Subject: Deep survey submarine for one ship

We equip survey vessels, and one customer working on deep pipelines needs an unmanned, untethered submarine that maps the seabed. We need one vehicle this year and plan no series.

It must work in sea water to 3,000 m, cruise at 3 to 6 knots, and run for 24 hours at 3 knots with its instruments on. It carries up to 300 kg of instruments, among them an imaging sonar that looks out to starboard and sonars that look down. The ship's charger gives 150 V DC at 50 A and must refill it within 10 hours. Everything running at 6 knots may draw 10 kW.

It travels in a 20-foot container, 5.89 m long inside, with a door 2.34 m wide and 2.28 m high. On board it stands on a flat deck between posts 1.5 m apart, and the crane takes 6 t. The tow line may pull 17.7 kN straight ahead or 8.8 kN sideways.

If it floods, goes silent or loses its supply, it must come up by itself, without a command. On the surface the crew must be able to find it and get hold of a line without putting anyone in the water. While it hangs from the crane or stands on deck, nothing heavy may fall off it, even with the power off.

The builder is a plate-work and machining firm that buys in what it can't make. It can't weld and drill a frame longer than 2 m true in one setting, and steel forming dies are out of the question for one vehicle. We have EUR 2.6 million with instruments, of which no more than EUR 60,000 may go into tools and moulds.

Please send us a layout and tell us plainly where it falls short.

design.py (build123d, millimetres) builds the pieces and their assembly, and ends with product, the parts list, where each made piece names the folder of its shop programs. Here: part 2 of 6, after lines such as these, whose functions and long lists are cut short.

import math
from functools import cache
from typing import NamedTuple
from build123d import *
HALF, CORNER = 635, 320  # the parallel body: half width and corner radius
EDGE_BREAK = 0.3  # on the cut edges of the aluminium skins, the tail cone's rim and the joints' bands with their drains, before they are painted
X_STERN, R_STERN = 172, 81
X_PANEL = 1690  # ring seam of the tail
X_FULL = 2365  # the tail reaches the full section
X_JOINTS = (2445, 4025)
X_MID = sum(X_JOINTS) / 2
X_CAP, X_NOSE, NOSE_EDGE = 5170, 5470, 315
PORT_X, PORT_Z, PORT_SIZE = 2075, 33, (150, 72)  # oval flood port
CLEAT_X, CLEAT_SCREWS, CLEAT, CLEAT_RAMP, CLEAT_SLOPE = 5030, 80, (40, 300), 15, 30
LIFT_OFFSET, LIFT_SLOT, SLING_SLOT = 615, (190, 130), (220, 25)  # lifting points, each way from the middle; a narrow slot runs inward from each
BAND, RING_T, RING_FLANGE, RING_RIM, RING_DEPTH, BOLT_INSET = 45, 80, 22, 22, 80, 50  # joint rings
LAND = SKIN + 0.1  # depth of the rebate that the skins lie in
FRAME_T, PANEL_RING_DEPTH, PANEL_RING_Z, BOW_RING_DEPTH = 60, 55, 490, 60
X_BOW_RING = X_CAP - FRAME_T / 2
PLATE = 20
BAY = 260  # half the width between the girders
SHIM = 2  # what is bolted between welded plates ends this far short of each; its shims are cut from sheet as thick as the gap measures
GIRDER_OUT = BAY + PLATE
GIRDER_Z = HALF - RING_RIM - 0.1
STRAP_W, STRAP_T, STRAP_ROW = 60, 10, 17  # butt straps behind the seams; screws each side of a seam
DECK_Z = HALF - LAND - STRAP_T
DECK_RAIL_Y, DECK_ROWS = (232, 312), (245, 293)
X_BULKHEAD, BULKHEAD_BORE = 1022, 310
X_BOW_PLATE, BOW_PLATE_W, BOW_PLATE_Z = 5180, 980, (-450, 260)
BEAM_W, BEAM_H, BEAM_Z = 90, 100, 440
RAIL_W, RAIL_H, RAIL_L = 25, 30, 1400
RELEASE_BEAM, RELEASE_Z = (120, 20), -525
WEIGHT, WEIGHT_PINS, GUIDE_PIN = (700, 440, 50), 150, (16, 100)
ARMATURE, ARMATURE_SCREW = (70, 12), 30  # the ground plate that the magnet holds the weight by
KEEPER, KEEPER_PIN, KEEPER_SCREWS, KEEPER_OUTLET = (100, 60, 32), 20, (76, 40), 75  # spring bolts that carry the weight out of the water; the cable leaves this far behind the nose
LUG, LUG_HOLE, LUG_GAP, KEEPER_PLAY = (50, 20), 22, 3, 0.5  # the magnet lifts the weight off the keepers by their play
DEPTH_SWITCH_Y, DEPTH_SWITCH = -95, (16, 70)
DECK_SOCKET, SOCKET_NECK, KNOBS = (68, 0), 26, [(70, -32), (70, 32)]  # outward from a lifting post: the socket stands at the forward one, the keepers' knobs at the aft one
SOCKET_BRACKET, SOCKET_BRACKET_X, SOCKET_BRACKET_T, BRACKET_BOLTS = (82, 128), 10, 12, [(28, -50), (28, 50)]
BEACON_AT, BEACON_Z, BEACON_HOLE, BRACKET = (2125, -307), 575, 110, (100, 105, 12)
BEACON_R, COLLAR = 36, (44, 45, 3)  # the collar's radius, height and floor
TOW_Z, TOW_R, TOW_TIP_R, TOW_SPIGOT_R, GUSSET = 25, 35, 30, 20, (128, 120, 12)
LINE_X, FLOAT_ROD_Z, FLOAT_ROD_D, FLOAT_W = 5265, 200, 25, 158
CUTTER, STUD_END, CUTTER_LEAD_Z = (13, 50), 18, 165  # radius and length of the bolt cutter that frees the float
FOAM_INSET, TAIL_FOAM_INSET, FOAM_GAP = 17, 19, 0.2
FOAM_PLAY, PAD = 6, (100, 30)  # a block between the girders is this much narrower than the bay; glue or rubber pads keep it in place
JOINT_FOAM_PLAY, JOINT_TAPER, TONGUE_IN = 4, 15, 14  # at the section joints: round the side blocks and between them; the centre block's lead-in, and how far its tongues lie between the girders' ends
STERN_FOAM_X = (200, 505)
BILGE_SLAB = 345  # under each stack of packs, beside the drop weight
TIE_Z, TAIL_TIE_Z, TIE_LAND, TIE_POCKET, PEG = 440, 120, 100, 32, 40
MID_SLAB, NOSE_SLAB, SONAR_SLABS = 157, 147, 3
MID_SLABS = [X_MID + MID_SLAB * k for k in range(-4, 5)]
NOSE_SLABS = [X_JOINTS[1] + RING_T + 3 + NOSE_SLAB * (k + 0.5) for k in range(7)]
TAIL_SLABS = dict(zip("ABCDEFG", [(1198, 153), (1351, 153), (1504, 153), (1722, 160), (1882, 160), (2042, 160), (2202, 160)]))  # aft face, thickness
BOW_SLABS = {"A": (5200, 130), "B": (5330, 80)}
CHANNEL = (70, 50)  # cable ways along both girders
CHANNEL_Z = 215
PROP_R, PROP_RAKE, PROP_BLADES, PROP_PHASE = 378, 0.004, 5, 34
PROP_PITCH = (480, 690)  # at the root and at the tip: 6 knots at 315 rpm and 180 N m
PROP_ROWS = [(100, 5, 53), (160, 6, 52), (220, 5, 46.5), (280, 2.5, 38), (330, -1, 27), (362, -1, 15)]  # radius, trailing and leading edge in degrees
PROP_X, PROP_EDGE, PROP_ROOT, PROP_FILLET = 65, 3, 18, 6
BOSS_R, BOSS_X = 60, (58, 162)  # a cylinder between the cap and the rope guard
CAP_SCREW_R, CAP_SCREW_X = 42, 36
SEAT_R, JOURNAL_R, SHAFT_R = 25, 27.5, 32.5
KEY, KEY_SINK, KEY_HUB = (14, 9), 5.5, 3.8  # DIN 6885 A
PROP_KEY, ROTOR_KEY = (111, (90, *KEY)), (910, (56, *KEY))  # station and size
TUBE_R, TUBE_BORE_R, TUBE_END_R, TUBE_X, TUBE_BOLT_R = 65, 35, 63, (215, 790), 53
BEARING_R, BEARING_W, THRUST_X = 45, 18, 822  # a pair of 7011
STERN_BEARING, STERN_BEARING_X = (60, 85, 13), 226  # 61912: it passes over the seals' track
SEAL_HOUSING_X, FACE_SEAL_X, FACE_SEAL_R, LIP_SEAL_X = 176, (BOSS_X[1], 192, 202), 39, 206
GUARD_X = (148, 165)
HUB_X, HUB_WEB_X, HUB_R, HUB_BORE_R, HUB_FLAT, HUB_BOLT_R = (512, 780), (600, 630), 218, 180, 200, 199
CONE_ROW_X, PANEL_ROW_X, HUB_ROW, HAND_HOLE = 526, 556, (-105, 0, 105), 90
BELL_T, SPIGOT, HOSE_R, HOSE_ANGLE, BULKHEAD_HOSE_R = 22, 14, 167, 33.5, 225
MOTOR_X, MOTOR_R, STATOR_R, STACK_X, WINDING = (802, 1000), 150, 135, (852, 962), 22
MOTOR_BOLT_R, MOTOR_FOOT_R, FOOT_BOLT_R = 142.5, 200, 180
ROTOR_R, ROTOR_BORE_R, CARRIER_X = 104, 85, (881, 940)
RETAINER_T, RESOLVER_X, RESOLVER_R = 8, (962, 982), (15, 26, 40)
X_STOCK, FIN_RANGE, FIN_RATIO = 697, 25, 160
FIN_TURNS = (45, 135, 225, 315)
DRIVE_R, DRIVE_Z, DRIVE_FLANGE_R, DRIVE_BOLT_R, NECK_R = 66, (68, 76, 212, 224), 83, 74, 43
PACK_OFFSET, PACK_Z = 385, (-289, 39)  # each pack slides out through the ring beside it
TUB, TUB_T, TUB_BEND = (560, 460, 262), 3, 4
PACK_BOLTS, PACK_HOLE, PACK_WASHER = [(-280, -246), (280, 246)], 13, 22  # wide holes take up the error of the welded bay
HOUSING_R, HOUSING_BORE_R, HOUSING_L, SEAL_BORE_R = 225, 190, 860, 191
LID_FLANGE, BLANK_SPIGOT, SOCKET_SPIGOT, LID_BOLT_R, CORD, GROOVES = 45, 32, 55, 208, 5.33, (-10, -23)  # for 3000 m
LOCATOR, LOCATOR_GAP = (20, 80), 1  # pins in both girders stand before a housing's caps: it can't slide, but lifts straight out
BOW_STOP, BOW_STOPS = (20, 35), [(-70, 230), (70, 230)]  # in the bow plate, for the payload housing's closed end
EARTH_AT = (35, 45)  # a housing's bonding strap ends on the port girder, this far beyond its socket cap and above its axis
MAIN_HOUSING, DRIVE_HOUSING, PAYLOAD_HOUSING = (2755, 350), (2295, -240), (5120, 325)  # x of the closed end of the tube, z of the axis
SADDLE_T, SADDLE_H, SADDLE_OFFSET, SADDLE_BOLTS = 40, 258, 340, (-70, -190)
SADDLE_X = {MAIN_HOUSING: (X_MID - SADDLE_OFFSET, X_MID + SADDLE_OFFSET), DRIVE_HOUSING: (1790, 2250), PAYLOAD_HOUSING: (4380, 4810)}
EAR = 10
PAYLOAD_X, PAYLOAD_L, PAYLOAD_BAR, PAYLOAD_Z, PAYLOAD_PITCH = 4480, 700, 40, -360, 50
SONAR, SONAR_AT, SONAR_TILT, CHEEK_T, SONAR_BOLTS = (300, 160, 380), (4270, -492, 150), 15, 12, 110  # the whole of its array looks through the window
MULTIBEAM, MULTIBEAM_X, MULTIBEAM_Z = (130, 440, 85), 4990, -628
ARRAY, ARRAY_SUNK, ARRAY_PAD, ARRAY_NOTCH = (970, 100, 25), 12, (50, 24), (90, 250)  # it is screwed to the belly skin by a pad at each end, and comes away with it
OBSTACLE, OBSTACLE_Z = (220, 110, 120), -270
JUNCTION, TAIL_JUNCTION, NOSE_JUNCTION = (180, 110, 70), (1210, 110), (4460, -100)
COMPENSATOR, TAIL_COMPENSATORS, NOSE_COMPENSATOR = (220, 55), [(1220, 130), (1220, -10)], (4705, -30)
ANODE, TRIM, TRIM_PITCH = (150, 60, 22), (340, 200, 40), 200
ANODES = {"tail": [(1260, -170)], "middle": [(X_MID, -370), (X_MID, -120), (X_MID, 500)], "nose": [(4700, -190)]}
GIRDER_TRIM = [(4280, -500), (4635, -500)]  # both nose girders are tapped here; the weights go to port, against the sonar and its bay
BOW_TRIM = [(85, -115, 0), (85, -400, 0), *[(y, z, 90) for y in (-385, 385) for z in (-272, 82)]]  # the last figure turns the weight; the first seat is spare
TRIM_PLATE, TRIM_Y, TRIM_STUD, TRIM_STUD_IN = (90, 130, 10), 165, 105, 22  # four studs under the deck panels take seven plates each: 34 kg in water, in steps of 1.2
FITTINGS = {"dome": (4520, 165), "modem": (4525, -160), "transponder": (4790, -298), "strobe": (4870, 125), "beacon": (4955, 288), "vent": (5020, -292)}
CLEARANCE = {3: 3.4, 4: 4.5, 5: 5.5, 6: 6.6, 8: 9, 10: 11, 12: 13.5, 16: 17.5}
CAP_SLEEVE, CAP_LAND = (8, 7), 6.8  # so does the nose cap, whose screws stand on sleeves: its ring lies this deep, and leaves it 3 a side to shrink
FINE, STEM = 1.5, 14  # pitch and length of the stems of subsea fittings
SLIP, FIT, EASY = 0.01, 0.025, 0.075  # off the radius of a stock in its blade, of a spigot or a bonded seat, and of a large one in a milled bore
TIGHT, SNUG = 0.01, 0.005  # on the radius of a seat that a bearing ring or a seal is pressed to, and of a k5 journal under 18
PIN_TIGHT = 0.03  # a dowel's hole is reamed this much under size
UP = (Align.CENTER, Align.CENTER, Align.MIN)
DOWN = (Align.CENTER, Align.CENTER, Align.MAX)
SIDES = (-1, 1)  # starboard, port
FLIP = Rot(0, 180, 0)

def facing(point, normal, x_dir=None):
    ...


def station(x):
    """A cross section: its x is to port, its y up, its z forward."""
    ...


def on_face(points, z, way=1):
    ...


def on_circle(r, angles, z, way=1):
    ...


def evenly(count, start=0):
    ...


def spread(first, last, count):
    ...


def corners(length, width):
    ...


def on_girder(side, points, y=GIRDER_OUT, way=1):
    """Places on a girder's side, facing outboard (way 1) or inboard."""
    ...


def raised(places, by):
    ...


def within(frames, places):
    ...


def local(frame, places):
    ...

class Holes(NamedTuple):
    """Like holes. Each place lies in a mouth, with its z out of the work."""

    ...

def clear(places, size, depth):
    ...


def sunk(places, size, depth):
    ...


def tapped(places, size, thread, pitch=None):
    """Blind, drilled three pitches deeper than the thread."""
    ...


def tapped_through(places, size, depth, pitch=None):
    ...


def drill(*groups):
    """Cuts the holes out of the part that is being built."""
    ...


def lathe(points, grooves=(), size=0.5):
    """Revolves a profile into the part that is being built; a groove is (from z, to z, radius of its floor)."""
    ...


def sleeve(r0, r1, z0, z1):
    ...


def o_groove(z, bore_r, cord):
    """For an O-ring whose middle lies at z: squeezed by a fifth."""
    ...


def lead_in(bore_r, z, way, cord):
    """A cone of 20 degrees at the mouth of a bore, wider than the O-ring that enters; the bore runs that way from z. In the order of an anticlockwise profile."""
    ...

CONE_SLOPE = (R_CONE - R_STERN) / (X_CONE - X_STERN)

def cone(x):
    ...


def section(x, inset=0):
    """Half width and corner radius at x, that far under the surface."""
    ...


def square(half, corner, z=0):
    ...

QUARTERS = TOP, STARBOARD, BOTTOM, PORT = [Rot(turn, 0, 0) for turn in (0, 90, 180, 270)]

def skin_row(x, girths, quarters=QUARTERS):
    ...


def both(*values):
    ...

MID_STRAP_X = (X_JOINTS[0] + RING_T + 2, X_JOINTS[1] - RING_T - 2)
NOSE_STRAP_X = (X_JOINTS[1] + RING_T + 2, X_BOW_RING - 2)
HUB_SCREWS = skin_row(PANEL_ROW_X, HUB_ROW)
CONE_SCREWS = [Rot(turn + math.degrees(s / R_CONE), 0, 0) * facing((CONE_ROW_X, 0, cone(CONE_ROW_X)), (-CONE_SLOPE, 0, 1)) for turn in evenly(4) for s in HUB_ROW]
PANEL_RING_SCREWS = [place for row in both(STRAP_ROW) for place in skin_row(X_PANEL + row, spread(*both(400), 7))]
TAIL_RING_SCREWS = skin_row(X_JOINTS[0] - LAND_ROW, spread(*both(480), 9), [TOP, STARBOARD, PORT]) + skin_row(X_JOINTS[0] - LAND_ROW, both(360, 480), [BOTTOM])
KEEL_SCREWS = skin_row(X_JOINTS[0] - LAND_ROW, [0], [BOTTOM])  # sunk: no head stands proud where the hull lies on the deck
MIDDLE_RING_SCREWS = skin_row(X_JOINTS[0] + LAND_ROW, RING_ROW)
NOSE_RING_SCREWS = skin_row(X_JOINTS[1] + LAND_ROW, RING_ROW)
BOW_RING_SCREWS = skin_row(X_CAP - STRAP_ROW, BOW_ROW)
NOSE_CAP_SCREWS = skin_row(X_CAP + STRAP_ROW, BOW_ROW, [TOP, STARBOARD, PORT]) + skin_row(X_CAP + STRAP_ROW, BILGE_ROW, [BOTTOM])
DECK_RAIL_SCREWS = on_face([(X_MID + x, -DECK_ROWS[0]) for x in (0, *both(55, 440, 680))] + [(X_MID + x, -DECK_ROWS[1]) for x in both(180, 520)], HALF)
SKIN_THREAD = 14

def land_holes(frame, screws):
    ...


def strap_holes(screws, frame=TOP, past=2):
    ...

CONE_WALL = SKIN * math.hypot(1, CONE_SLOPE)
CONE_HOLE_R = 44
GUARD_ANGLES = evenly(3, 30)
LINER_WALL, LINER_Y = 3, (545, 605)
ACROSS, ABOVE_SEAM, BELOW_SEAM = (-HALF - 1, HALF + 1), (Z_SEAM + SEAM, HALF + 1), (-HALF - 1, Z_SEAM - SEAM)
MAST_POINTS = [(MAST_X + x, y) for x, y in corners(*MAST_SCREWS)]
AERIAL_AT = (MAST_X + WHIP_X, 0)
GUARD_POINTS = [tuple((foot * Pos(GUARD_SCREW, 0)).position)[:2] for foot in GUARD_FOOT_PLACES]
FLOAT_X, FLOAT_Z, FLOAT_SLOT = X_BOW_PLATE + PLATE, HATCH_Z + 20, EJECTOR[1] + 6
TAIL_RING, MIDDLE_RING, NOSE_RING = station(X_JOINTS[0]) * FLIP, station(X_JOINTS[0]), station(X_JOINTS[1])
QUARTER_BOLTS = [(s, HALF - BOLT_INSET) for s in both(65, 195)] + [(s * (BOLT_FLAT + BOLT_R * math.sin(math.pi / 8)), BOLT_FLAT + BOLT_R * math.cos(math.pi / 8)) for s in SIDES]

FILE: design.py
JOINT_BOLTS = [p for x, y in QUARTER_BOLTS for p in ((x, y), (-y, x), (-x, -y), (y, -x))]
JOINT_DOWELS, DOWEL = [(s, 0) for s in both(HALF - BOLT_INSET)], (16, 40)


def ring_holes(frame, screws, middle):
    """The last two groups wait for the welding: the skins' screws are drilled through the skins, and the dowels reamed."""
    x = (frame * Pos(0, 0, BAND - 12)).position.X
    beside = [place for side in SIDES for place in on_girder(side, [(x, z) for z in ((80, 140) if middle else (0, *both(255)))], HALF)]
    drains = [Holes(local(frame, places), d, RING_RIM + beyond, sink=d + 2 * EDGE_BREAK) for places, d, beyond in ((skin_row(x, both(500), [TOP, BOTTOM]), 20, 8), (beside, 12, 6))]
    bolts, dowels = on_face(JOINT_BOLTS, 0, -1), on_face(JOINT_DOWELS, 0, -1)
    if middle:
        return [tapped_through(bolts, 12, RING_FLANGE), *drains, land_holes(frame, screws), Holes(dowels, DOWEL[0] - PIN_TIGHT, RING_FLANGE + 6, ream=True)]
    return [clear(bolts, 12, RING_FLANGE + 4), *drains, land_holes(frame, screws), Holes(dowels, DOWEL[0] + 0.1, RING_FLANGE + 6, ream=True)]


TAIL_RING_HOLES = ring_holes(TAIL_RING, TAIL_RING_SCREWS + KEEL_SCREWS, False)
MIDDLE_RING_HOLES = ring_holes(MIDDLE_RING, MIDDLE_RING_SCREWS, True)
NOSE_RING_HOLES = ring_holes(NOSE_RING, NOSE_RING_SCREWS, False)


def ring_line(inset, z=0):
    return square(HALF - inset, CORNER - inset, z)


def joint_ring(holes):
    """The joint face is z = 0. The band shows outside; the skins lie in the rebate beside it."""
    with BuildPart() as ring:
        extrude(ring_line(0), BAND)
        chamfer(ring.faces().filter_by(Axis.Z).edges(), EDGE_BREAK)
        extrude(ring_line(LAND), RING_T)
        extrude(ring_line(RING_RIM, RING_FLANGE), RING_T, mode=Mode.SUBTRACT)
        extrude(ring_line(RING_DEPTH), RING_T, mode=Mode.SUBTRACT)
        drill(*holes)
    return ring.part


def make_tail_ring():
    return joint_ring(TAIL_RING_HOLES)


def make_middle_ring():
    return joint_ring(MIDDLE_RING_HOLES)


def make_nose_ring():
    return joint_ring(NOSE_RING_HOLES)


PANEL_RING, BOW_RING = station(X_PANEL + FRAME_T / 2) * FLIP, station(X_BOW_RING)
PANEL_RING_LAND = [(z, *section(X_PANEL + FRAME_T / 2 - max(z, 5), LAND)) for z in (0, 5, FRAME_T)]  # z, half width, corner radius
BOW_RING_SEAT, BOW_RING_BEVEL = 22, 38  # the nose skins lie on this much of the ring; the rest is rebated under the cap, and bevelled from here
BOW_RING_LAND = [(z, *section(X_BOW_RING + max(z, BOW_RING_BEVEL), CAP_LAND)) for z in (0, BOW_RING_BEVEL, FRAME_T)]
PANEL_RING_HOLES = [land_holes(PANEL_RING, PANEL_RING_SCREWS)]
BOW_RING_HOLES = [land_holes(BOW_RING, BOW_RING_SCREWS), tapped(local(BOW_RING, raised(NOSE_CAP_SCREWS, -CAP_SLEEVE[1])), 6, SKIN_THREAD + 1)]


def panel_ring_window():
    with BuildSketch() as window:
        add(square(*section(X_PANEL, PANEL_RING_DEPTH)))
        Rectangle(2 * HALF, 2 * PANEL_RING_Z, mode=Mode.INTERSECT)
        fillet([v for v in window.vertices() if abs(v.Y) > PANEL_RING_Z - 1], 15)
    return window.sketch


def bevelled_ring(land, window, holes, seat=0):
    with BuildPart() as ring:
        loft([square(half, corner, z) for z, half, corner in land], ruled=True)
        if seat:
            extrude(ring_line(LAND), seat)
        extrude(window, FRAME_T, mode=Mode.SUBTRACT)
        drill(*holes)
    return ring.part


def make_panel_ring():
    return bevelled_ring(PANEL_RING_LAND, panel_ring_window(), PANEL_RING_HOLES)


def make_bow_ring():
    return bevelled_ring(BOW_RING_LAND, ring_line(BOW_RING_DEPTH), BOW_RING_HOLES, BOW_RING_SEAT)


def plate(sketch, thickness, holes=()):
    with BuildPart() as part:
        extrude(sketch, thickness)
        drill(*holes)
    return part.part


def girder_frame(side):
    """A girder is drawn in the hull's x and z; its own z points to starboard."""
    return Plane.XZ.offset(BAY if side < 0 else -GIRDER_OUT).location


def girder_outline(top, bottom, windows):
    with BuildSketch() as girder:
        Polygon(*[(x, -z) for x, z in bottom], *reversed(top), align=None)
        for x, z, length, height in windows:
            with Locations((x, z)):
                RectangleRounded(length, height, 40, mode=Mode.SUBTRACT)
    return girder.sketch


def girder_holes(side, sunk_points, tapped_points):
    """Both are {thread: points in x and z}."""
    outside = lambda points: local(girder_frame(side), on_girder(side, points))
    return [sunk(outside(p), size, PLATE + 4) for size, p in sunk_points.items()] + [tapped_through(outside(p), size, PLATE) for size, p in tapped_points.items() if p]


def tie_points(stations, first=1):
    """Tie bolts lie high and low by turns."""
    return [(x, TIE_Z * first * (-1) ** k) for k, x in enumerate(stations)]


def ear_points(at, length):
    return [(at[0] + s * (length / 2 + EAR), at[1]) for s in SIDES]


TAIL_TIES = {name: (x + t / 2, TAIL_TIE_Z * (-1) ** k) for k, (name, (x, t)) in enumerate(TAIL_SLABS.items())}
TAIL_TIES["A"] = (TAIL_TIES["A"][0], -100)
NOSE_TIES = {1: tie_points(NOSE_SLABS), -1: tie_points(NOSE_SLABS[SONAR_SLABS:]) + [(x, z) for x in NOSE_SLABS[:SONAR_SLABS] for z in both(TIE_Z)]}
MID_SADDLE_POINTS, TAIL_SADDLE_POINTS, NOSE_SADDLE_POINTS = [[(x, housing[1] + z) for x in xs for z in SADDLE_BOLTS] for housing, xs in SADDLE_X.items()]
BEAM_BOLTS = corners(50, 56)
BEAM_POINTS = [(X_MID + x + dx, BEAM_Z + BEAM_H / 2 + dz) for x in both(LIFT_OFFSET) for dx, dz in BEAM_BOLTS]
PAYLOAD_POINTS = [(PAYLOAD_X + x, PAYLOAD_Z) for x in both(5.5 * PAYLOAD_PITCH)]
MULTIBEAM_POINTS = [(MULTIBEAM_X + x, MULTIBEAM_Z + 60) for x in both(35)]
COMPENSATOR_POINTS = [p for at in TAIL_COMPENSATORS for p in ear_points(at, COMPENSATOR[0])]
HOUSING_WAYS = dict(zip(SADDLE_X, (1, -1, -1)))  # where each socket cap faces
MID_LOCATORS, TAIL_LOCATORS, NOSE_LOCATORS = [
    [(x + way * (HOUSING_L / 2 + end * (HOUSING_L / 2 + LID_FLANGE + LOCATOR_GAP + LOCATOR[0] / 2)), z) for end in ((1,) if (x, z) == PAYLOAD_HOUSING else SIDES)] for (x, z), way in HOUSING_WAYS.items()
]
EARTH_POINTS = MID_EARTH, TAIL_EARTH, NOSE_EARTH = [(x + way * (HOUSING_L + LID_FLANGE + EARTH_AT[0]), z + EARTH_AT[1]) for (x, z), way in HOUSING_WAYS.items()]
ARRAY_LEAD = (X_MID + MID_SLAB, -TIE_Z)  # through a spare well of the foam


def trim_points(at, turn=0):
    return [tuple((Pos(at) * Rot(0, 0, turn) * Pos(x, 0)).position)[:2] for x in both(TRIM_PITCH / 2)]


def tail_girder_outline():
    x0, x1 = X_PANEL - FRAME_T / 2, X_PANEL + FRAME_T / 2
    seat, slab = PANEL_RING_Z - 0.1, TAIL_SLABS["F"]
    edge = [(X_BULKHEAD + PLATE, 190), (x0, seat), (x1, seat), (x1, 520), (slab[0], BEACON_Z), (sum(slab), BEACON_Z), (X_FULL, GIRDER_Z), (X_JOINTS[0] - RING_FLANGE, GIRDER_Z)]
    return girder_outline(edge, edge, [(1540, 250, 170, 160), (1555, -260, 140, 160), (1900, 340, 280, 260), (2220, 350, 260, 280), (2020, -320, 340, 280), (1880, 0, 300, 130), (2220, 0, 280, 130)])


def tail_girder_holes(side):
    ears = [*ear_points(TAIL_JUNCTION, JUNCTION[0]), TAIL_EARTH] if side > 0 else COMPENSATOR_POINTS
    return girder_holes(side, {10: TAIL_SADDLE_POINTS}, {LOCATOR[0]: TAIL_LOCATORS, 12: list(TAIL_TIES.values()), 10: ANODES["tail"], 8: ears})


def make_tail_girder(side):
    return plate(tail_girder_outline(), PLATE, tail_girder_holes(side))


def middle_girder_outline():
    x0, x1 = X_JOINTS
    bottom = [(x0 + RING_FLANGE, GIRDER_Z), (x1 - RING_FLANGE, GIRDER_Z)]
    top = [bottom[0], (x0 + RING_T, GIRDER_Z), (x0 + RING_T, DECK_Z), (x1 - RING_T, DECK_Z), (x1 - RING_T, GIRDER_Z), bottom[1]]
    low = [(X_MID + x, -125, 270, 220) for x in both(245, 565)]
    return girder_outline(top, bottom, [*low, (X_MID, 245, 520, 260), *[(X_MID + x, 215, 260, 200) for x in both(560)]])


def either_side(points):
    """The middle girder serves on both sides, turned end for end."""
    return [(X_MID + s * (x - X_MID), z) for x, z in points for s in SIDES]


MIDDLE_GIRDER_HOLES = [
    *girder_holes(-1, {10: MID_SADDLE_POINTS, 12: BEAM_POINTS}, {LOCATOR[0]: either_side(MID_LOCATORS), 12: tie_points(MID_SLABS, -1), 10: ANODES["middle"], 8: either_side([MID_EARTH])}),
    Holes(local(girder_frame(-1), on_girder(-1, [ARRAY_LEAD])), 14, PLATE + 2),
]


def make_middle_girder():
    return plate(middle_girder_outline(), PLATE, MIDDLE_GIRDER_HOLES)


def nose_girder_outline():
    x0, seat = X_JOINTS[1], HALF - BOW_RING_DEPTH - 0.1
    bottom = [(x0 + RING_FLANGE, GIRDER_Z), (X_BOW_RING, GIRDER_Z), (X_BOW_RING, seat), (X_BOW_PLATE, seat)]
    top = [bottom[0], (x0 + RING_T, GIRDER_Z), (x0 + RING_T, DECK_Z), (X_BOW_RING, DECK_Z), *bottom[2:]]
    return girder_outline(top, bottom, [(4260, -200, 160, 160), (4980, -120, 200, 300), (4600, 270, 260, 180)])


def nose_girder_holes(side):
    ears = ear_points(NOSE_JUNCTION, JUNCTION[0]) + ear_points(NOSE_COMPENSATOR, COMPENSATOR[0]) if side < 0 else [NOSE_EARTH]
    trim = [point for at in GIRDER_TRIM for point in trim_points(at)]
    return girder_holes(side, {10: MULTIBEAM_POINTS + NOSE_SADDLE_POINTS}, {LOCATOR[0]: NOSE_LOCATORS, 12: NOSE_TIES[side] + trim, 10: PAYLOAD_POINTS + ANODES["nose"], 8: ears})


def make_nose_girder(side):
    return plate(nose_girder_outline(), PLATE, nose_girder_holes(side))


FOOT_ANGLES = evenly(8)
HOSE_ANGLES = [90 + turn - HOSE_ANGLE for turn in FIN_TURNS]


def bulkhead_outline():
    with BuildSketch() as bulkhead:
        add(square(*section(X_BULKHEAD, TAIL_FOAM_INSET)))
        Circle(BULKHEAD_BORE / 2, mode=Mode.SUBTRACT)
        with Locations(*on_circle(BULKHEAD_HOSE_R, HOSE_ANGLES, 0)):
            Circle(16, mode=Mode.SUBTRACT)
        with Locations(*on_circle(285, [a + b for a in (90, 270) for b in (-25, 0, 25)], 0)):
            Circle(35, mode=Mode.SUBTRACT)
    return bulkhead.sketch


BULKHEAD_HOLES = [clear(on_circle(FOOT_BOLT_R, FOOT_ANGLES, PLATE), 12, PLATE + 4)]


def make_tail_bulkhead():
    return plate(bulkhead_outline(), PLATE, BULKHEAD_HOLES)


BOW_TIES = [(y, -60) for y in both(190)]
OBSTACLE_POINTS = [(y, OBSTACLE_Z) for y in both(80)]

BOW_PLATE_HOLES = [
    tapped_through(on_face(BOW_TIES + [point for y, z, turn in BOW_TRIM for point in trim_points((y, z), turn)], PLATE), 12, PLATE),
    tapped_through(on_face(BOW_STOPS, PLATE), BOW_STOP[0], PLATE),
    Holes(on_face([(0, CUTTER_LEAD_Z)], PLATE), 12, PLATE + 2),
    tapped_through(on_face([(0, FLOAT_ROD_Z)], PLATE), 10, PLATE),
    clear(on_face(OBSTACLE_POINTS, PLATE), 8, PLATE + 3),
]


def bow_plate_outline():
    with BuildSketch() as bow:
        with Locations((0, BOW_PLATE_Z[0])):
            RectangleRounded(BOW_PLATE_W, BOW_PLATE_Z[1] - BOW_PLATE_Z[0], 40, align=(Align.CENTER, Align.MIN))
        with Locations((0, OBSTACLE_Z)):
            Circle(25, mode=Mode.SUBTRACT)
        with Locations((0, TOW_Z)):
            Circle(TOW_SPIGOT_R + 0.25, mode=Mode.SUBTRACT)
        with Locations((-165, 130), (165, 130), (-165, -365)):
            Circle(55, mode=Mode.SUBTRACT)
    return bow.sketch


def make_bow_plate():
    return plate(bow_plate_outline(), PLATE, BOW_PLATE_HOLES)


DECK = Pos(0, 0, DECK_Z)
DECK_RAIL_HOLES = [strap_holes(DECK_RAIL_SCREWS, DECK)]


def deck_rail_outline():
    with BuildSketch() as rail:
        with Locations((X_MID, -sum(DECK_RAIL_Y) / 2)):
            Rectangle(MID_STRAP_X[1] - MID_STRAP_X[0], DECK_RAIL_Y[1] - DECK_RAIL_Y[0])
        with Locations(*[(X_MID + x, -BAY - 1) for x in both(SADDLE_OFFSET)]):  # saddles and their bands pass here
            RectangleRounded(SADDLE_T + 16, 60, 5, align=(Align.CENTER, Align.MIN), mode=Mode.SUBTRACT)
    return rail.sketch


def make_deck_rail():
    return plate(deck_rail_outline(), STRAP_T, DECK_RAIL_HOLES)


DECK_PLATE_HOLES = [tapped_through(on_face(MAST_POINTS + GUARD_POINTS, STRAP_T), 6, STRAP_T), tapped_through(on_face([*FITTINGS.values(), AERIAL_AT], STRAP_T), 16, STRAP_T, FINE)]


def deck_plate_outline():
    with BuildSketch() as deck:
        with Locations((NOSE_STRAP_X[0], 0)):
            Rectangle(NOSE_STRAP_X[1] - NOSE_STRAP_X[0], 2 * (HALF - CORNER), align=(Align.MIN, Align.CENTER))
        with Locations((4270, 0)):
            RectangleRounded(230, 430, 40, mode=Mode.SUBTRACT)
        with Locations((CLEAT_X, 0)):
            RectangleRounded(110, CLEAT[1] + 6, 20, mode=Mode.SUBTRACT)
    return deck.sketch


def make_deck_plate():
    return plate(deck_plate_outline(), STRAP_T, DECK_PLATE_HOLES)


BRACKET_HOLES = [tapped_through(on_face([BEACON_AT], BRACKET[2]), 16, BRACKET[2], FINE)]


def bracket_outline():
    with BuildSketch() as bracket:
        with Locations((BEACON_AT[0], -BAY)):
            RectangleRounded(*BRACKET[:2], 8, align=(Align.CENTER, Align.MAX))
    return bracket.sketch


def make_beacon_bracket():
    return plate(bracket_outline(), BRACKET[2], BRACKET_HOLES)


BEACON_COLLAR = [(CLEARANCE[16] / 2, 0), (COLLAR[0], 0), COLLAR[:2], (BEACON_R + 0.2, COLLAR[1]), (BEACON_R + 0.2, COLLAR[2]), (CLEARANCE[16] / 2, COLLAR[2])]


def make_beacon_collar():
    return turned(BEACON_COLLAR)


SOCKET_BRACKET_HOLES = [
    clear(on_face(BRACKET_BOLTS, SOCKET_BRACKET_T), 8, SOCKET_BRACKET_T),
    tapped_through(on_face([DECK_SOCKET], SOCKET_BRACKET_T), 24, SOCKET_BRACKET_T, FINE),
    tapped_through(on_face(KNOBS, SOCKET_BRACKET_T), 16, SOCKET_BRACKET_T, FINE),
]


def socket_bracket_outline():
    with BuildSketch() as bracket:
        with Locations((SOCKET_BRACKET_X, 0)):
            RectangleRounded(*SOCKET_BRACKET, 8, align=(Align.MIN, Align.CENTER))
        Circle(POST_R + 3, mode=Mode.SUBTRACT)
    return bracket.sketch


def make_socket_bracket():  # one under each lifting slot, with room for fingers on both sides of what it holds
    return plate(socket_bracket_outline(), SOCKET_BRACKET_T, SOCKET_BRACKET_HOLES)


def bar(length, width, height, holes):
    """Sawn flat bar along x, with its underside on z = 0."""
    with BuildPart() as part:
        Box(length, width, height, align=UP)
        drill(*holes)
    return part.part


SPAN, RELEASE_L = 2 * (BAY - SHIM), 2 * BAY - 0.2
ACROSS_BAY = Rot(0, 0, 90)
RAIL_Y = BAY - RAIL_W / 2
RAIL_HOLES = [tapped(on_face([(x + PACK_BOLTS[0][0], RAIL_Y + PACK_BOLTS[0][1]) for x in both(PACK_OFFSET)], RAIL_H), 8, 22)]
BEAM_HOLES = [
    Holes(on_face([(0, 0)], BEAM_H), 36, BEAM_H + 2),
    tapped([facing((s * SPAN / 2, y, BEAM_H / 2 + z), (s, 0, 0)) for s in SIDES for y, z in BEAM_BOLTS], 12, 32),
    tapped(on_face([(y, 0) for y in both(TRIM_Y)], BEAM_H), 12, TRIM_STUD_IN + 3),
    tapped(local(ACROSS_BAY, on_face(BRACKET_BOLTS, BEAM_H)), 8, 21),
]
KEEPER_SEATS = [Rot(0, 0, turn) * Pos(WEIGHT_PINS, -RELEASE_BEAM[0] / 2, RELEASE_BEAM[1]) * Rot(0, 0, -90) for turn in (0, 180)]  # on the beam's edges; a keeper's bolt points along its x
KEEPER_POINTS = [(x - KEEPER[0] / 2, y) for x, y in corners(*KEEPER_SCREWS)]
RELEASE_HOLES = [clear(on_face([(x, 0) for x in both(40)], RELEASE_BEAM[1]), 10, RELEASE_BEAM[1] + 4), Holes(on_face([(0, 0)], RELEASE_BEAM[1]), 22, RELEASE_BEAM[1] + 8),
                 Holes(on_face([(x, 0) for x in both(WEIGHT_PINS)], RELEASE_BEAM[1]), GUIDE_PIN[0] - PIN_TIGHT, RELEASE_BEAM[1] + 6, ream=True),
                 tapped_through(on_face([(DEPTH_SWITCH_Y, 0)], RELEASE_BEAM[1]), 16, RELEASE_BEAM[1], FINE), tapped_through(within(KEEPER_SEATS, on_face(KEEPER_POINTS, 0)), 8, RELEASE_BEAM[1])]  # fmt: skip


def make_battery_rail():
    return bar(RAIL_L, RAIL_W, RAIL_H, RAIL_HOLES)


def make_crossbeam():
    return bar(SPAN, BEAM_W, BEAM_H, BEAM_HOLES)


def make_release_beam():
    return bar(RELEASE_L, *RELEASE_BEAM, RELEASE_HOLES)


SHIMS = {  # size, screws and their thread
    "crossbeam": ((BEAM_W, BEAM_H), BEAM_BOLTS, 12),
    "saddle": ((SADDLE_T, 160), [(0, z) for z in both((SADDLE_BOLTS[0] - SADDLE_BOLTS[1]) / 2)], 10),
    "multibeam": ((MULTIBEAM[0], 50), [(x - MULTIBEAM_X, 0) for x, _ in MULTIBEAM_POINTS], 10),
    "sonar": ((40, 260), [(0, z) for z in both(SONAR_BOLTS)], 10),
    "rail": ((PAYLOAD_L - 2 * PAYLOAD_PITCH, PAYLOAD_BAR), [(x - PAYLOAD_X, 0) for x, _ in PAYLOAD_POINTS], 10),
}


def shim_outline(kind):
    size, points, screw = SHIMS[kind]
    with BuildSketch() as shim:
        RectangleRounded(*size, 3)
        with Locations(*points):
            Circle(CLEARANCE[screw] / 2, mode=Mode.SUBTRACT)
    return shim.sketch


def make_shim(kind):
    return plate(shim_outline(kind), SHIM)


WEIGHT_HOLES = [Holes(on_face([(0, y) for y in both(WEIGHT_PINS)], WEIGHT[2]), 18, 40), tapped(on_face([(0, 0)], WEIGHT[2]), 12, ARMATURE_SCREW - ARMATURE[1] + 4)]


def weight_outline():
    with BuildSketch() as weight:
        RectangleRounded(*WEIGHT[:2], 30)
    return weight.sketch


def make_drop_weight():
    return plate(weight_outline(), WEIGHT[2], WEIGHT_HOLES)


LUG_FOOT = HALF - WEIGHT[2] + RELEASE_Z + RELEASE_BEAM[1]  # from the weight up to the keepers' seats
LUG_EYE = LUG_FOOT + (KEEPER[2] + KEEPER_PIN - LUG_HOLE) / 2 + KEEPER_PLAY
LUG_HOLES = [Holes(on_face([(0, LUG_EYE)], LUG[1]), LUG_HOLE, LUG[1] + 2)]


def lug_outline():
    with BuildSketch() as lug:
        Rectangle(LUG[0], LUG_EYE + LUG[0] / 2, align=(Align.CENTER, Align.MIN))
        fillet(lug.vertices().group_by(Axis.Y)[-1], 20)
    return lug.sketch


def make_weight_lug():
    return plate(lug_outline(), LUG[1], LUG_HOLES)


POST_R, POST_STEM_R, POST_THREAD, EYE_Z, EYE_T, EYE_D, POST_TOP = 35, 17.9, 30, 100, 34, 28, 132  # for a 6.5 t bow shackle with a 25 pin
POST_NUT = (46, 24)
LIFTING_POST = [(0, -132), (POST_THREAD / 2, -132), (POST_THREAD / 2, -BEAM_H + 2), (POST_STEM_R, -BEAM_H + 2), (POST_STEM_R, 0), (POST_R, 0), (POST_R, POST_TOP - 14), (POST_R - 14, POST_TOP), (0, POST_TOP)]
POST_RELIEF = [(-BEAM_H - 3, -BEAM_H + 2, POST_THREAD / 2 - 1.5)]
POST_FLATS_Z = EYE_Z - 38
POST_HOLES = [Holes([facing((0, EYE_T / 2, EYE_Z), (0, 1, 0))], EYE_D, EYE_T + 2)]


def make_lifting_post():
    with BuildPart() as post:
        lathe(LIFTING_POST, POST_RELIEF, 1)
        with Locations(*[(0, s * (EYE_T / 2 + POST_R), POST_FLATS_Z) for s in SIDES]):
            Box(3 * POST_R, 2 * POST_R, POST_TOP, align=UP, mode=Mode.SUBTRACT)
        drill(*POST_HOLES)
    return post.part


TOW_L = X_NOSE - X_BOW_PLATE - PLATE
TOW_ROD = [(0, -PLATE), (TOW_SPIGOT_R, -PLATE), (TOW_SPIGOT_R, 0), (TOW_R, 0), (TOW_R, TOW_L - 10), (TOW_TIP_R, TOW_L - 10), (TOW_TIP_R, TOW_L), (0, TOW_L)]
TOW_HOLES = [tapped(on_face([(0, 0)], TOW_L), 24, 42), Holes([facing((TOW_R, 0, LINE_X - X_BOW_PLATE - PLATE), (1, 0, 0))], 10, 2 * TOW_R + 4)]  # the cross hole takes the recovery line


def make_tow_rod():
    with BuildPart() as rod:
        lathe(TOW_ROD, size=1)
        drill(*TOW_HOLES)
    return rod.part


def gusset_outline():
    """Its x runs along the tow rod."""
    length, height, toe = GUSSET
    with BuildSketch() as gusset:
        Polygon((0, 0), (length, 0), (length, toe), (toe, height), (0, height), align=None)
    return gusset.sketch


def make_tow_gusset():
    return plate(gusset_outline(), GUSSET[2])


# ================================================================ buoyancy slabs, drawn in the hull's y and z
class Slab(NamedTuple):
    sketch: Sketch
    thickness: float
    holes: list


def slab_outline(shape, y, z, cuts=()):
    """The part of a section within ranges of y and z, less pockets (y, z, width, height, corner radius)."""
    with BuildSketch() as slab:
        add(square(*shape))
        with Locations((y[0], z[0])):
            Rectangle(y[1] - y[0], z[1] - z[0], align=Align.MIN, mode=Mode.INTERSECT)
        for cy, cz, width, height, r in cuts:
            with Locations((cy, cz)):
                if 2 * r == width == height:
                    Circle(r, mode=Mode.SUBTRACT)
                else:
                    RectangleRounded(width, height, r, mode=Mode.SUBTRACT)
    return slab.sketch


def side_slab(shape, thickness, *ties, z=ACROSS, cuts=()):
    """Lies on the outside of a girder; its tie bolt sits at the bottom of a well."""
    t, mouth = thickness - FOAM_GAP, lambda y: [facing((y, tie_z, (thickness - FOAM_GAP) / 2), (1, 0, 0)) for tie_z in ties]
    holes = [Holes(mouth(shape[0]), TIE_POCKET, shape[0] - GIRDER_OUT - TIE_LAND), Holes(mouth(GIRDER_OUT + TIE_LAND), 14, TIE_LAND + 6)]
    return Slab(slab_outline(shape, (GIRDER_OUT, HALF), z, cuts), t, holes)


def centre_slab(shape, thickness, z, cuts=(), holes=()):
    return Slab(slab_outline(shape, (FOAM_PLAY - BAY, BAY), z, cuts), thickness - FOAM_GAP, holes)


FULL_FOAM = section(X_MID, FOAM_INSET)
CHANNELS = [(s * BAY, CHANNEL_Z, 2 * CHANNEL[1], CHANNEL[0], 12) for s in SIDES]


def middle_slab():
    return side_slab(FULL_FOAM, MID_SLAB, TIE_Z)


def array_slab():
    """Notched for a side-scan array, so it can't be turned over, and has both wells."""
    return side_slab(FULL_FOAM, MID_SLAB, *both(TIE_Z), cuts=[(HALF, -HALF, 2 * ARRAY_NOTCH[0], 2 * ARRAY_NOTCH[1], 12)])


def nose_slab():
    return side_slab(FULL_FOAM, NOSE_SLAB, TIE_Z)


def sonar_slab(upper):
    return side_slab(FULL_FOAM, NOSE_SLAB, TIE_Z, z=(365, HALF)) if upper else side_slab(FULL_FOAM, NOSE_SLAB, -TIE_Z, z=(-HALF, -170))


def liner_notch(z):
    return HALF + LINER_Y[0] / 2, z, 2 * HALF - LINER_Y[0], PORT_SIZE[1] + 50, 12


def tail_side_slab(name):
    x, t = TAIL_SLABS[name]
    cuts = {"F": [liner_notch(PORT_Z), (GIRDER_OUT, HALF, 2 * BRACKET[1], 2 * (HALF - BEACON_Z + 10), 12)]}.get(name, [])
    return side_slab(section(x, TAIL_FOAM_INSET), t, TAIL_TIES[name][1], cuts=cuts)


def make_tapered_foam(name):
    """A side slab that is cast to the tail's taper. It lies upside down to starboard, so its wells and notches come in pairs."""
    x, t = TAIL_SLABS[name]
    cuts = {"E": [liner_notch(z) for z in both(PORT_Z)]}.get(name, [])
    slab = side_slab(FULL_FOAM, t, *both(TAIL_TIES[name][1]), cuts=cuts)
    with BuildPart() as block:
        extrude(slab.sketch, slab.thickness)
        loft([square(*section(x + z, TAIL_FOAM_INSET), z) for z in (0, slab.thickness)], ruled=True, mode=Mode.INTERSECT)
        drill(*slab.holes)
    return block.part


HUG = 70  # a slab ends this far short of a housing's axis, so that it lifts away


def round_housing(housing):
    r = HOUSING_R + 7
    return 0, housing[1], 2 * r, 2 * r, r


def tail_centre_slab(name):
    """The ends of the tie bolts on both sides peg it."""
    x, t = TAIL_SLABS[name]
    pegs = Holes([facing((s * BAY, TAIL_TIES[name][1], (t - FOAM_GAP) / 2), (s, 0, 0)) for s in SIDES], 12.5, PEG + 3)
    return centre_slab(section(x, TAIL_FOAM_INSET), t, (DRIVE_HOUSING[1] + HUG, HALF), [*CHANNELS, round_housing(DRIVE_HOUSING)], [pegs])


def tail_keel_slab():
    x, t = TAIL_SLABS["E"]
    return centre_slab(section(x, TAIL_FOAM_INSET), t, (-HALF, DRIVE_HOUSING[1] - 10), [round_housing(DRIVE_HOUSING)])


def bilge_slab():
    return centre_slab(FULL_FOAM, BILGE_SLAB, (-HALF, PACK_Z[0] - TUB[2] - FOAM_PLAY))


def panel_ring_slab():
    return Slab(slab_outline(section(X_PANEL, PANEL_RING_DEPTH + 1), (GIRDER_OUT, HALF), both(PANEL_RING_Z - 1)), FRAME_T - FOAM_GAP, [])


def forefoot_slab():
    cuts = [round_housing(PAYLOAD_HOUSING), *[(s * BAY, OBSTACLE_Z, 2 * CHANNEL[1], CHANNEL[0], 12) for s in SIDES]]
    return centre_slab(FULL_FOAM, NOSE_SLAB, (MULTIBEAM_Z + MULTIBEAM[2] + 2, PAYLOAD_HOUSING[1] - HUG), cuts)


JOINT_SIDE_T = RING_T - JOINT_FOAM_PLAY / 2


def joint_side_slab():
    """Two in each ring, short of the joint's face. A key reaches the imaging sonar's aft screws through the wells."""
    wells = Holes(on_face([(-y, z) for y, z in CHEEK_POINTS], JOINT_SIDE_T), 30, JOINT_SIDE_T + 1)
    return Slab(slab_outline(section(X_MID, RING_DEPTH + JOINT_FOAM_PLAY), (GIRDER_OUT, HALF), ACROSS), JOINT_SIDE_T - FOAM_GAP, [wells])


JOINT_BLOCK = (2 * (BAY - FOAM_PLAY), 2 * (HALF - RING_DEPTH - FOAM_PLAY))
TONGUE_PAD_Y = BAY + TONGUE_IN - PAD[1] / 2
JOINT_BLOCK_PADS = [
    *[facing((s * JOINT_BLOCK[0] / 2, 0, (RING_T + RING_FLANGE) / 2), (s, 0, 0), (0, 1, 0)) for s in SIDES],
    *[facing((0, s * JOINT_BLOCK[1] / 2, PAD[1] / 2), (0, s, 0), (1, 0, 0)) for s in SIDES],
    *[facing((s * TONGUE_PAD_Y, 0, FOAM_PLAY - RING_FLANGE), (0, 0, -1), (0, 1, 0)) for s in SIDES],
]


def make_joint_centre_foam():
    """The joint is z = 0. One half lies on rubber pads in the middle section; the other tapers, and the next section passes clear of it onto its dowels.

    Its tongues lie between the ends of the girders, so it comes out when the joint is opened.
    """
    with BuildPart() as block:
        Box(*JOINT_BLOCK, RING_T - FOAM_GAP, align=UP)
        with BuildSketch():
            Rectangle(2 * TONGUE_PAD_Y - PAD[1], JOINT_BLOCK[1])
        extrude(amount=FOAM_GAP - RING_T, taper=math.degrees(math.atan(JOINT_TAPER / RING_T)))
        with Locations((0, 0, RING_FLANGE)):
            Box(2 * (BAY + TONGUE_IN), 2 * (CHANNEL_Z - CHANNEL[0]), 2 * RING_FLANGE - FOAM_PLAY, align=DOWN)
        with BuildSketch():
            for y, z, *size in CHANNELS:
                with Locations((y, z)):
                    RectangleRounded(*size)
        extrude(amount=RING_T, both=True, mode=Mode.SUBTRACT)
    return block.part


def bow_slab(name):
    """The recovery line and the tow rod's gussets lie in the aft one, under the float."""
    x, t = BOW_SLABS[name]
    floor, rod = (TOW_Z - TOW_R - 5, [(0, TOW_Z - GUSSET[1] / 2, 2 * GUSSET[1] + 10, GUSSET[1] + 10, 11)]) if name == "A" else (FLOAT_Z - 6, [(0, TOW_Z, 2 * TOW_R + 6, 2 * TOW_R + 6, TOW_R + 3)])
    cuts = [(0, HALF, FLOAT_W + 12, 2 * (HALF - floor), 11), (0, OBSTACLE_Z, OBSTACLE[0] + 20, OBSTACLE[1] + 20, 11), *rod]
    wells = Holes(on_face(BOW_TIES, t - FOAM_GAP), TIE_POCKET, t - FOAM_GAP - TIE_LAND if name == "A" else t)
    return Slab(slab_outline(section(x + t, 8), ACROSS, ACROSS, cuts), t - FOAM_GAP, [wells, Holes(on_face(BOW_TIES, TIE_LAND), 14, TIE_LAND + 6)])


def make_stern_foam():
    """Bonded into the tail cone, and clear of the stern tube."""
    x0, x1 = STERN_FOAM_X
    return turned([(TUBE_R + 3, x0), *[(cone(x) - CONE_WALL - 0.05, x) for x in STERN_FOAM_X], (TUBE_R + 3, x1)])


def make_slab(slab):
    return plate(*slab)


# ================================================================ propeller drive; z is the hull's x
def prop_surface(way):
    """The blade's face (-1), a helicoid, or its back (1), which is arched between thin edges."""
    rows = []
    for r in spread(45, PROP_R + 12, 12):
        out = (max(r - 100, 0) / 280) ** 2
        pitch = PROP_PITCH[1] - (PROP_PITCH[1] - PROP_PITCH[0]) * ((PROP_R - r) / (PROP_R - BOSS_R)) ** 2
        row = []
        for across in spread(-1.35, 1.35, 11):
            angle = math.radians(29 - 22 * out + across * (24.5 - 13 * out))
            arch = PROP_ROOT * (1 - r / (PROP_R + 20)) * math.cos(across * math.pi / 2.7) ** 2
            rise = (way * PROP_EDGE / 2 + (arch if way > 0 else 0)) * math.hypot(1, pitch / math.tau / max(r, 70))
            row.append(Vector(r * math.cos(angle), r * math.sin(angle), PROP_X - PROP_RAKE * r + pitch * angle / math.tau + rise))
        rows.append(row)
    return Face.make_surface_from_array_of_points(rows, tol=0.02)


@cache
def prop_shadow(way):
    """All that lies aft of one blade's back or face, within its outline."""
    root = (BOSS_R - 8, *PROP_ROWS[0][1:])
    edge = [(r, te) for r, te, le in [root, *PROP_ROWS]] + [(PROP_R, 4)] + [(r, le) for r, te, le in [*reversed(PROP_ROWS), root]]
    points = [(r * math.cos(math.radians(a)), r * math.sin(math.radians(a))) for r, a in edge]
    with BuildPart() as shadow:
        with BuildSketch():
            with BuildLine():
                Spline(*points)
                RadiusArc(points[-1], points[0], root[0])
            make_face()
        extrude(amount=2 * BOSS_X[1])
        add(Solid.extrude(prop_surface(way), (0, 0, -3 * BOSS_X[1])), mode=Mode.INTERSECT)
    return shadow.part


def prop_blade():
    with BuildPart() as blade:
        add(prop_shadow(1))
        add(Solid.extrude(prop_surface(-1), (0, 0, -3 * BOSS_X[1])), mode=Mode.SUBTRACT)
    return blade.part


@cache
def prop_casting():
    """The boss with its blades, whose backs and faces blend into it."""
    with BuildPart() as casting:
        with Locations((0, 0, BOSS_X[0])):
            Cylinder(BOSS_R, BOSS_X[1] - BOSS_X[0], rotation=(0, 0, -7), align=UP)
        with PolarLocations(0, PROP_BLADES):
            add(prop_blade())
        roots = casting.edges().filter_by(GeomType.BSPLINE).filter_by(lambda edge: math.hypot((edge @ 0.5).X, (edge @ 0.5).Y) < BOSS_R + 0.1)
        fillet(roots.sort_by(SortBy.LENGTH)[-2 * PROP_BLADES :], PROP_FILLET)
    return casting.part


def keyway(z0, z1):
    """Broached through the bore of a hub, toward +x."""
    with Locations((0, 0, z0)):
        Box(SEAT_R + KEY_HUB, KEY[0], z1 - z0, align=(Align.MIN, Align.CENTER, Align.MIN), mode=Mode.SUBTRACT)


def key_seat(r, z, key, sink):
    """Milled into a shaft from +x."""
    with BuildSketch(Plane((r - sink, 0, z), (0, 0, 1), (1, 0, 0))) as seat:
        SlotOverall(key[0], key[1])
    extrude(seat.sketch, r, mode=Mode.SUBTRACT)


CAP_ANGLES = evenly(3, 56)
PROP_HOLES = [tapped(on_circle(CAP_SCREW_R, CAP_ANGLES, BOSS_X[0], -1), 6, 16)]


def make_propeller():
    with BuildPart() as prop:
        add(prop_casting())
        Hole(SEAT_R)
        keyway(*BOSS_X)
        drill(*PROP_HOLES)
    return prop.part


CAP_ARCS = [((0, 2), (17, 5.5), (31, 15.5)), ((31, 15.5), (48, 35), (BOSS_R, BOSS_X[0]))]  # its nose and its flank, by three points each
CAP_BORE = (33.5, 41)
CAP_HOLES = [Holes(on_circle(CAP_SCREW_R, CAP_ANGLES, 15, -1), 11, CAP_SCREW_X + 8 - 15), clear(on_circle(CAP_SCREW_R, CAP_ANGLES, BOSS_X[0]), 6, BOSS_X[0] - CAP_SCREW_X - 6)]


def make_propeller_cap():  # of zinc: it is the anode of the propeller and its shaft
    with BuildPart() as cap:
        with BuildSketch(Plane.XZ):
            with BuildLine():
                for arc in CAP_ARCS:
                    ThreePointArc(*arc)
                Polyline(CAP_ARCS[1][2], (CAP_BORE[0], BOSS_X[0]), CAP_BORE, (0, CAP_BORE[1]), CAP_ARCS[0][0])
            make_face()
        revolve(axis=Axis.Z)
        drill(*CAP_HOLES)
    return cap.part


SHAFT_X, SHAFT_THREAD, SHAFT_NUT, THREAD_END = (44, 985), 45, (65, 10), 956  # a KM9 nut at each end
STERN_SEAT_R, STERN_BORE_R, STERN_END = STERN_BEARING[0] / 2 + TIGHT, STERN_BEARING[1] / 2, STERN_BEARING_X + STERN_BEARING[2]
SEAL_TRACK_X, STERN_SEAT_X = (BOSS_X[1] + 1.9, STERN_BEARING_X - 4), (STERN_BEARING_X - 4, STERN_END)  # a cone leads the seals onto their track
SHAFT = [
    (0, SHAFT_X[0]), (SHAFT_THREAD / 2, SHAFT_X[0]), (SHAFT_THREAD / 2, BOSS_X[0] + 2), (SEAT_R - FIT, BOSS_X[0] + 2), (SEAT_R - FIT, BOSS_X[1]), (JOURNAL_R - 0.9, BOSS_X[1]),
    *[(JOURNAL_R + TIGHT, x) for x in SEAL_TRACK_X], *[(STERN_SEAT_R, x) for x in STERN_SEAT_X], (SHAFT_R, STERN_END), (SHAFT_R, THRUST_X), (JOURNAL_R + TIGHT, THRUST_X),
    (JOURNAL_R + TIGHT, CARRIER_X[0] - 2), (SEAT_R - FIT, CARRIER_X[0] - 2), (SEAT_R - FIT, CARRIER_X[1] - 1), (SHAFT_THREAD / 2, CARRIER_X[1] - 1), (SHAFT_THREAD / 2, THREAD_END),
    (RESOLVER_R[0] + 2, THREAD_END), (RESOLVER_R[0] + 2, RESOLVER_X[0]), (RESOLVER_R[0] - FIT, RESOLVER_X[0]), (RESOLVER_R[0] - FIT, SHAFT_X[1]), (0, SHAFT_X[1]),
]  # fmt: skip
SHAFT_RELIEFS = [(BOSS_X[0] - 1.2, BOSS_X[0] + 2, SHAFT_THREAD / 2 - 1.2), (CARRIER_X[1] - 1, CARRIER_X[1] + 2.2, SHAFT_THREAD / 2 - 1.2)]


def make_propeller_shaft():
    with BuildPart() as shaft:
        lathe(SHAFT, SHAFT_RELIEFS, 1)
        for z, key in (PROP_KEY, ROTOR_KEY):
            key_seat(SEAT_R, z, key, KEY_SINK)
    return shaft.part


CORD_S, CORD_M = 2.5, 3.5
TUBE_ANGLES = evenly(6)
BELL_X = HUB_X[1] - 6
TUBE_SEAL_X, SEAL_HOUSING_SEAL_X = TUBE_X[1] - 7, TUBE_X[0] + 5
STERN_TUBE = [*lead_in(BEARING_R, TUBE_X[0], 1, CORD_S), (TUBE_R, TUBE_X[0]), (TUBE_R, BELL_X - 4), (TUBE_END_R - FIT, BELL_X - 4), (TUBE_END_R - FIT, TUBE_X[1]), (TUBE_BORE_R, TUBE_X[1]),
              (TUBE_BORE_R, STERN_END + 4), (STERN_BORE_R - 3, STERN_END + 4), (STERN_BORE_R - 3, STERN_END + 1), (STERN_BORE_R, STERN_END + 1), (STERN_BORE_R, STERN_BEARING_X - 0.5), (BEARING_R, STERN_BEARING_X - 0.5)]  # fmt: skip
TUBE_GROOVES = [o_groove(TUBE_SEAL_X, TUBE_END_R, CORD_S)]
TUBE_HOLES = [tapped(on_circle(TUBE_BOLT_R, TUBE_ANGLES, TUBE_X[0], -1) + on_circle(TUBE_BOLT_R, TUBE_ANGLES, TUBE_X[1]), 6, 18)]


def turned(points, grooves=(), holes=()):
    with BuildPart() as part:
        lathe(points, grooves)
        drill(*holes)
    return part.part


def make_stern_tube():
    return turned(STERN_TUBE, TUBE_GROOVES, TUBE_HOLES)


LIP_SEAL = (36, 8)  # outside radius, width
LIP_SEAT_R, FACE_SEAT_R = LIP_SEAL[0] - TIGHT, FACE_SEAL_R - TIGHT
SEAL_SCREW_X = TUBE_X[0] - 15

SEAL_HOUSING = [(FACE_SEAL_R + 2, SEAL_HOUSING_X), (TUBE_R, SEAL_HOUSING_X), (TUBE_R, TUBE_X[0]), (BEARING_R - FIT, TUBE_X[0]), (BEARING_R - FIT, STERN_BEARING_X - 1), (LIP_SEAT_R, STERN_BEARING_X - 1),
                (LIP_SEAT_R, LIP_SEAL_X), (JOURNAL_R + 2, LIP_SEAL_X), (JOURNAL_R + 2, FACE_SEAL_X[2]), (FACE_SEAT_R, FACE_SEAL_X[2]), (FACE_SEAT_R, FACE_SEAL_X[1]), (FACE_SEAL_R + 2, FACE_SEAL_X[1])]  # fmt: skip
SEAL_HOUSING_GROOVES = [o_groove(SEAL_HOUSING_SEAL_X, BEARING_R, CORD_S)]
SEAL_HOUSING_HOLES = [
    Holes(on_circle(TUBE_BOLT_R, TUBE_ANGLES, SEAL_HOUSING_X, -1), 11, SEAL_SCREW_X - SEAL_HOUSING_X),
    clear(on_circle(TUBE_BOLT_R, TUBE_ANGLES, SEAL_SCREW_X, -1), 6, TUBE_X[0] - SEAL_SCREW_X + 2),
    tapped(on_circle(TUBE_BOLT_R, GUARD_ANGLES, SEAL_HOUSING_X, -1), 5, 12),
]


def make_seal_housing():
    return turned(SEAL_HOUSING, SEAL_HOUSING_GROOVES, SEAL_HOUSING_HOLES)


ROPE_GUARD = [(BOSS_R + 1.5, GUARD_X[0]), (BOSS_R + 4, GUARD_X[0]), (R_STERN - 2, X_STERN - 3), (R_STERN - 2, X_STERN), (CONE_HOLE_R, X_STERN), (CONE_HOLE_R, GUARD_X[1]), (BOSS_R + 1.5, GUARD_X[1])]
GUARD_SCREWS = on_circle(TUBE_BOLT_R, GUARD_ANGLES, GUARD_X[1], -1)
ROPE_GUARD_HOLES = [sunk(GUARD_SCREWS, 5, X_STERN - GUARD_X[1] + 2)]


def make_rope_guard():
    return turned(ROPE_GUARD, holes=ROPE_GUARD_HOLES)


FINS = [Rot(turn, 0, 0) * Pos(X_STOCK, 0, 0) for turn in FIN_TURNS]
DRIVE_ANGLES = [45, 90, 135, 225, 270, 315]
HUB_ANGLES = [a + b for a in evenly(4) for b in both(15)]
HUB_LAND = CONE_WALL + 0.1
HUB = [(HUB_BORE_R - 10, HUB_X[0]), (cone(HUB_X[0]) - HUB_LAND, HUB_X[0]), (HUB_R, X_STERN + (HUB_R + HUB_LAND - R_STERN) / CONE_SLOPE), (HUB_R, HUB_X[1]), (HUB_BORE_R, HUB_X[1]),
       (HUB_BORE_R, HUB_WEB_X[1]), (TUBE_R + 0.2, HUB_WEB_X[1]), (TUBE_R + 0.2, HUB_WEB_X[0]), (HUB_BORE_R - 10, HUB_WEB_X[0])]  # fmt: skip
HUB_FINS = local(station(0), FINS)
HUB_FLAT_X = X_STOCK - DRIVE_FLANGE_R - 3
HUB_HOLES = [
    tapped_through(within(HUB_FINS, on_circle(DRIVE_BOLT_R, DRIVE_ANGLES, HUB_FLAT)), 8, 22),
    tapped(on_circle(HUB_BOLT_R, HUB_ANGLES, HUB_X[1]), 10, 22),
    land_holes(station(0), HUB_SCREWS + CONE_SCREWS),
    Holes(on_circle(125, evenly(4), HUB_WEB_X[0], -1), 25, 40),  # the stern floods and drains through these
]


def make_tail_hub():
    with BuildPart() as hub:
        lathe(HUB)
        with Locations(*HUB_FINS):
            with Locations((HUB_FLAT_X - X_STOCK, 0, HUB_FLAT)):
                Box(HUB_R, 2 * HUB_R, HUB_R, align=(Align.MIN, Align.CENTER, Align.MIN), mode=Mode.SUBTRACT)
            with Locations((0, 0, HUB_FLAT)):
                Cylinder(DRIVE_R + 0.1, 40, align=DOWN, mode=Mode.SUBTRACT)
        with Locations(*[facing((0, 0, X_STOCK), way) for way in ((1, 0, 0), (0, 1, 0))]):  # the drives' plugs are reached through these
            Cylinder(HAND_HOLE / 2, 2 * HUB_R + 2, mode=Mode.SUBTRACT)
        drill(*HUB_HOLES)
    return hub.part


THRUST_END = THRUST_X + 2 * BEARING_W
MOTOR_ANGLES = evenly(24, 7.5)  # the case also carries the hub with its fins
BELL_SEAL_X = (MOTOR_X[0] + SPIGOT / 2, MOTOR_X[1] - SPIGOT / 2)
AFT_BELL = [*lead_in(TUBE_END_R, BELL_X, 1, CORD_S), (HUB_BORE_R - EASY, BELL_X), (HUB_BORE_R - EASY, HUB_X[1]), (HUB_R, HUB_X[1]), (HUB_R, MOTOR_X[0]), (STATOR_R - 3 - FIT, MOTOR_X[0]), (STATOR_R - 3 - FIT, MOTOR_X[0] + SPIGOT),
            (TUBE_R, MOTOR_X[0] + SPIGOT), (TUBE_R, THRUST_END), (BEARING_R, THRUST_END), (BEARING_R, THRUST_X), (BEARING_R - 5, THRUST_X), (BEARING_R - 5, TUBE_X[1]), (TUBE_END_R, TUBE_X[1])]  # fmt: skip
AFT_BELL_GROOVES = [o_groove(BELL_SEAL_X[0], STATOR_R - 3, CORD_M)]
AFT_BELL_HOLES = [
    clear(on_circle(HUB_BOLT_R, HUB_ANGLES, MOTOR_X[0]), 10, BELL_T + 3),
    clear(on_circle(MOTOR_BOLT_R, MOTOR_ANGLES, BELL_X, -1), 6, MOTOR_X[0] - BELL_X + 2),
    Holes(on_circle(TUBE_BOLT_R, TUBE_ANGLES, THRUST_END), 7, THRUST_END - TUBE_X[1] + 2),
    Holes(on_circle(HOSE_R, HOSE_ANGLES, MOTOR_X[0]), 22, BELL_T + 14),
]


def make_aft_bell():
    return turned(AFT_BELL, AFT_BELL_GROOVES, AFT_BELL_HOLES)


RETAINER = sleeve(BEARING_R - 5, TUBE_R, THRUST_END, THRUST_END + RETAINER_T)
RETAINER_HOLES = [clear(on_circle(TUBE_BOLT_R, TUBE_ANGLES, THRUST_END + RETAINER_T), 6, RETAINER_T + 2)]
SPACER = sleeve(JOURNAL_R + 2 * FIT, SHAFT_R, THRUST_END, CARRIER_X[0])
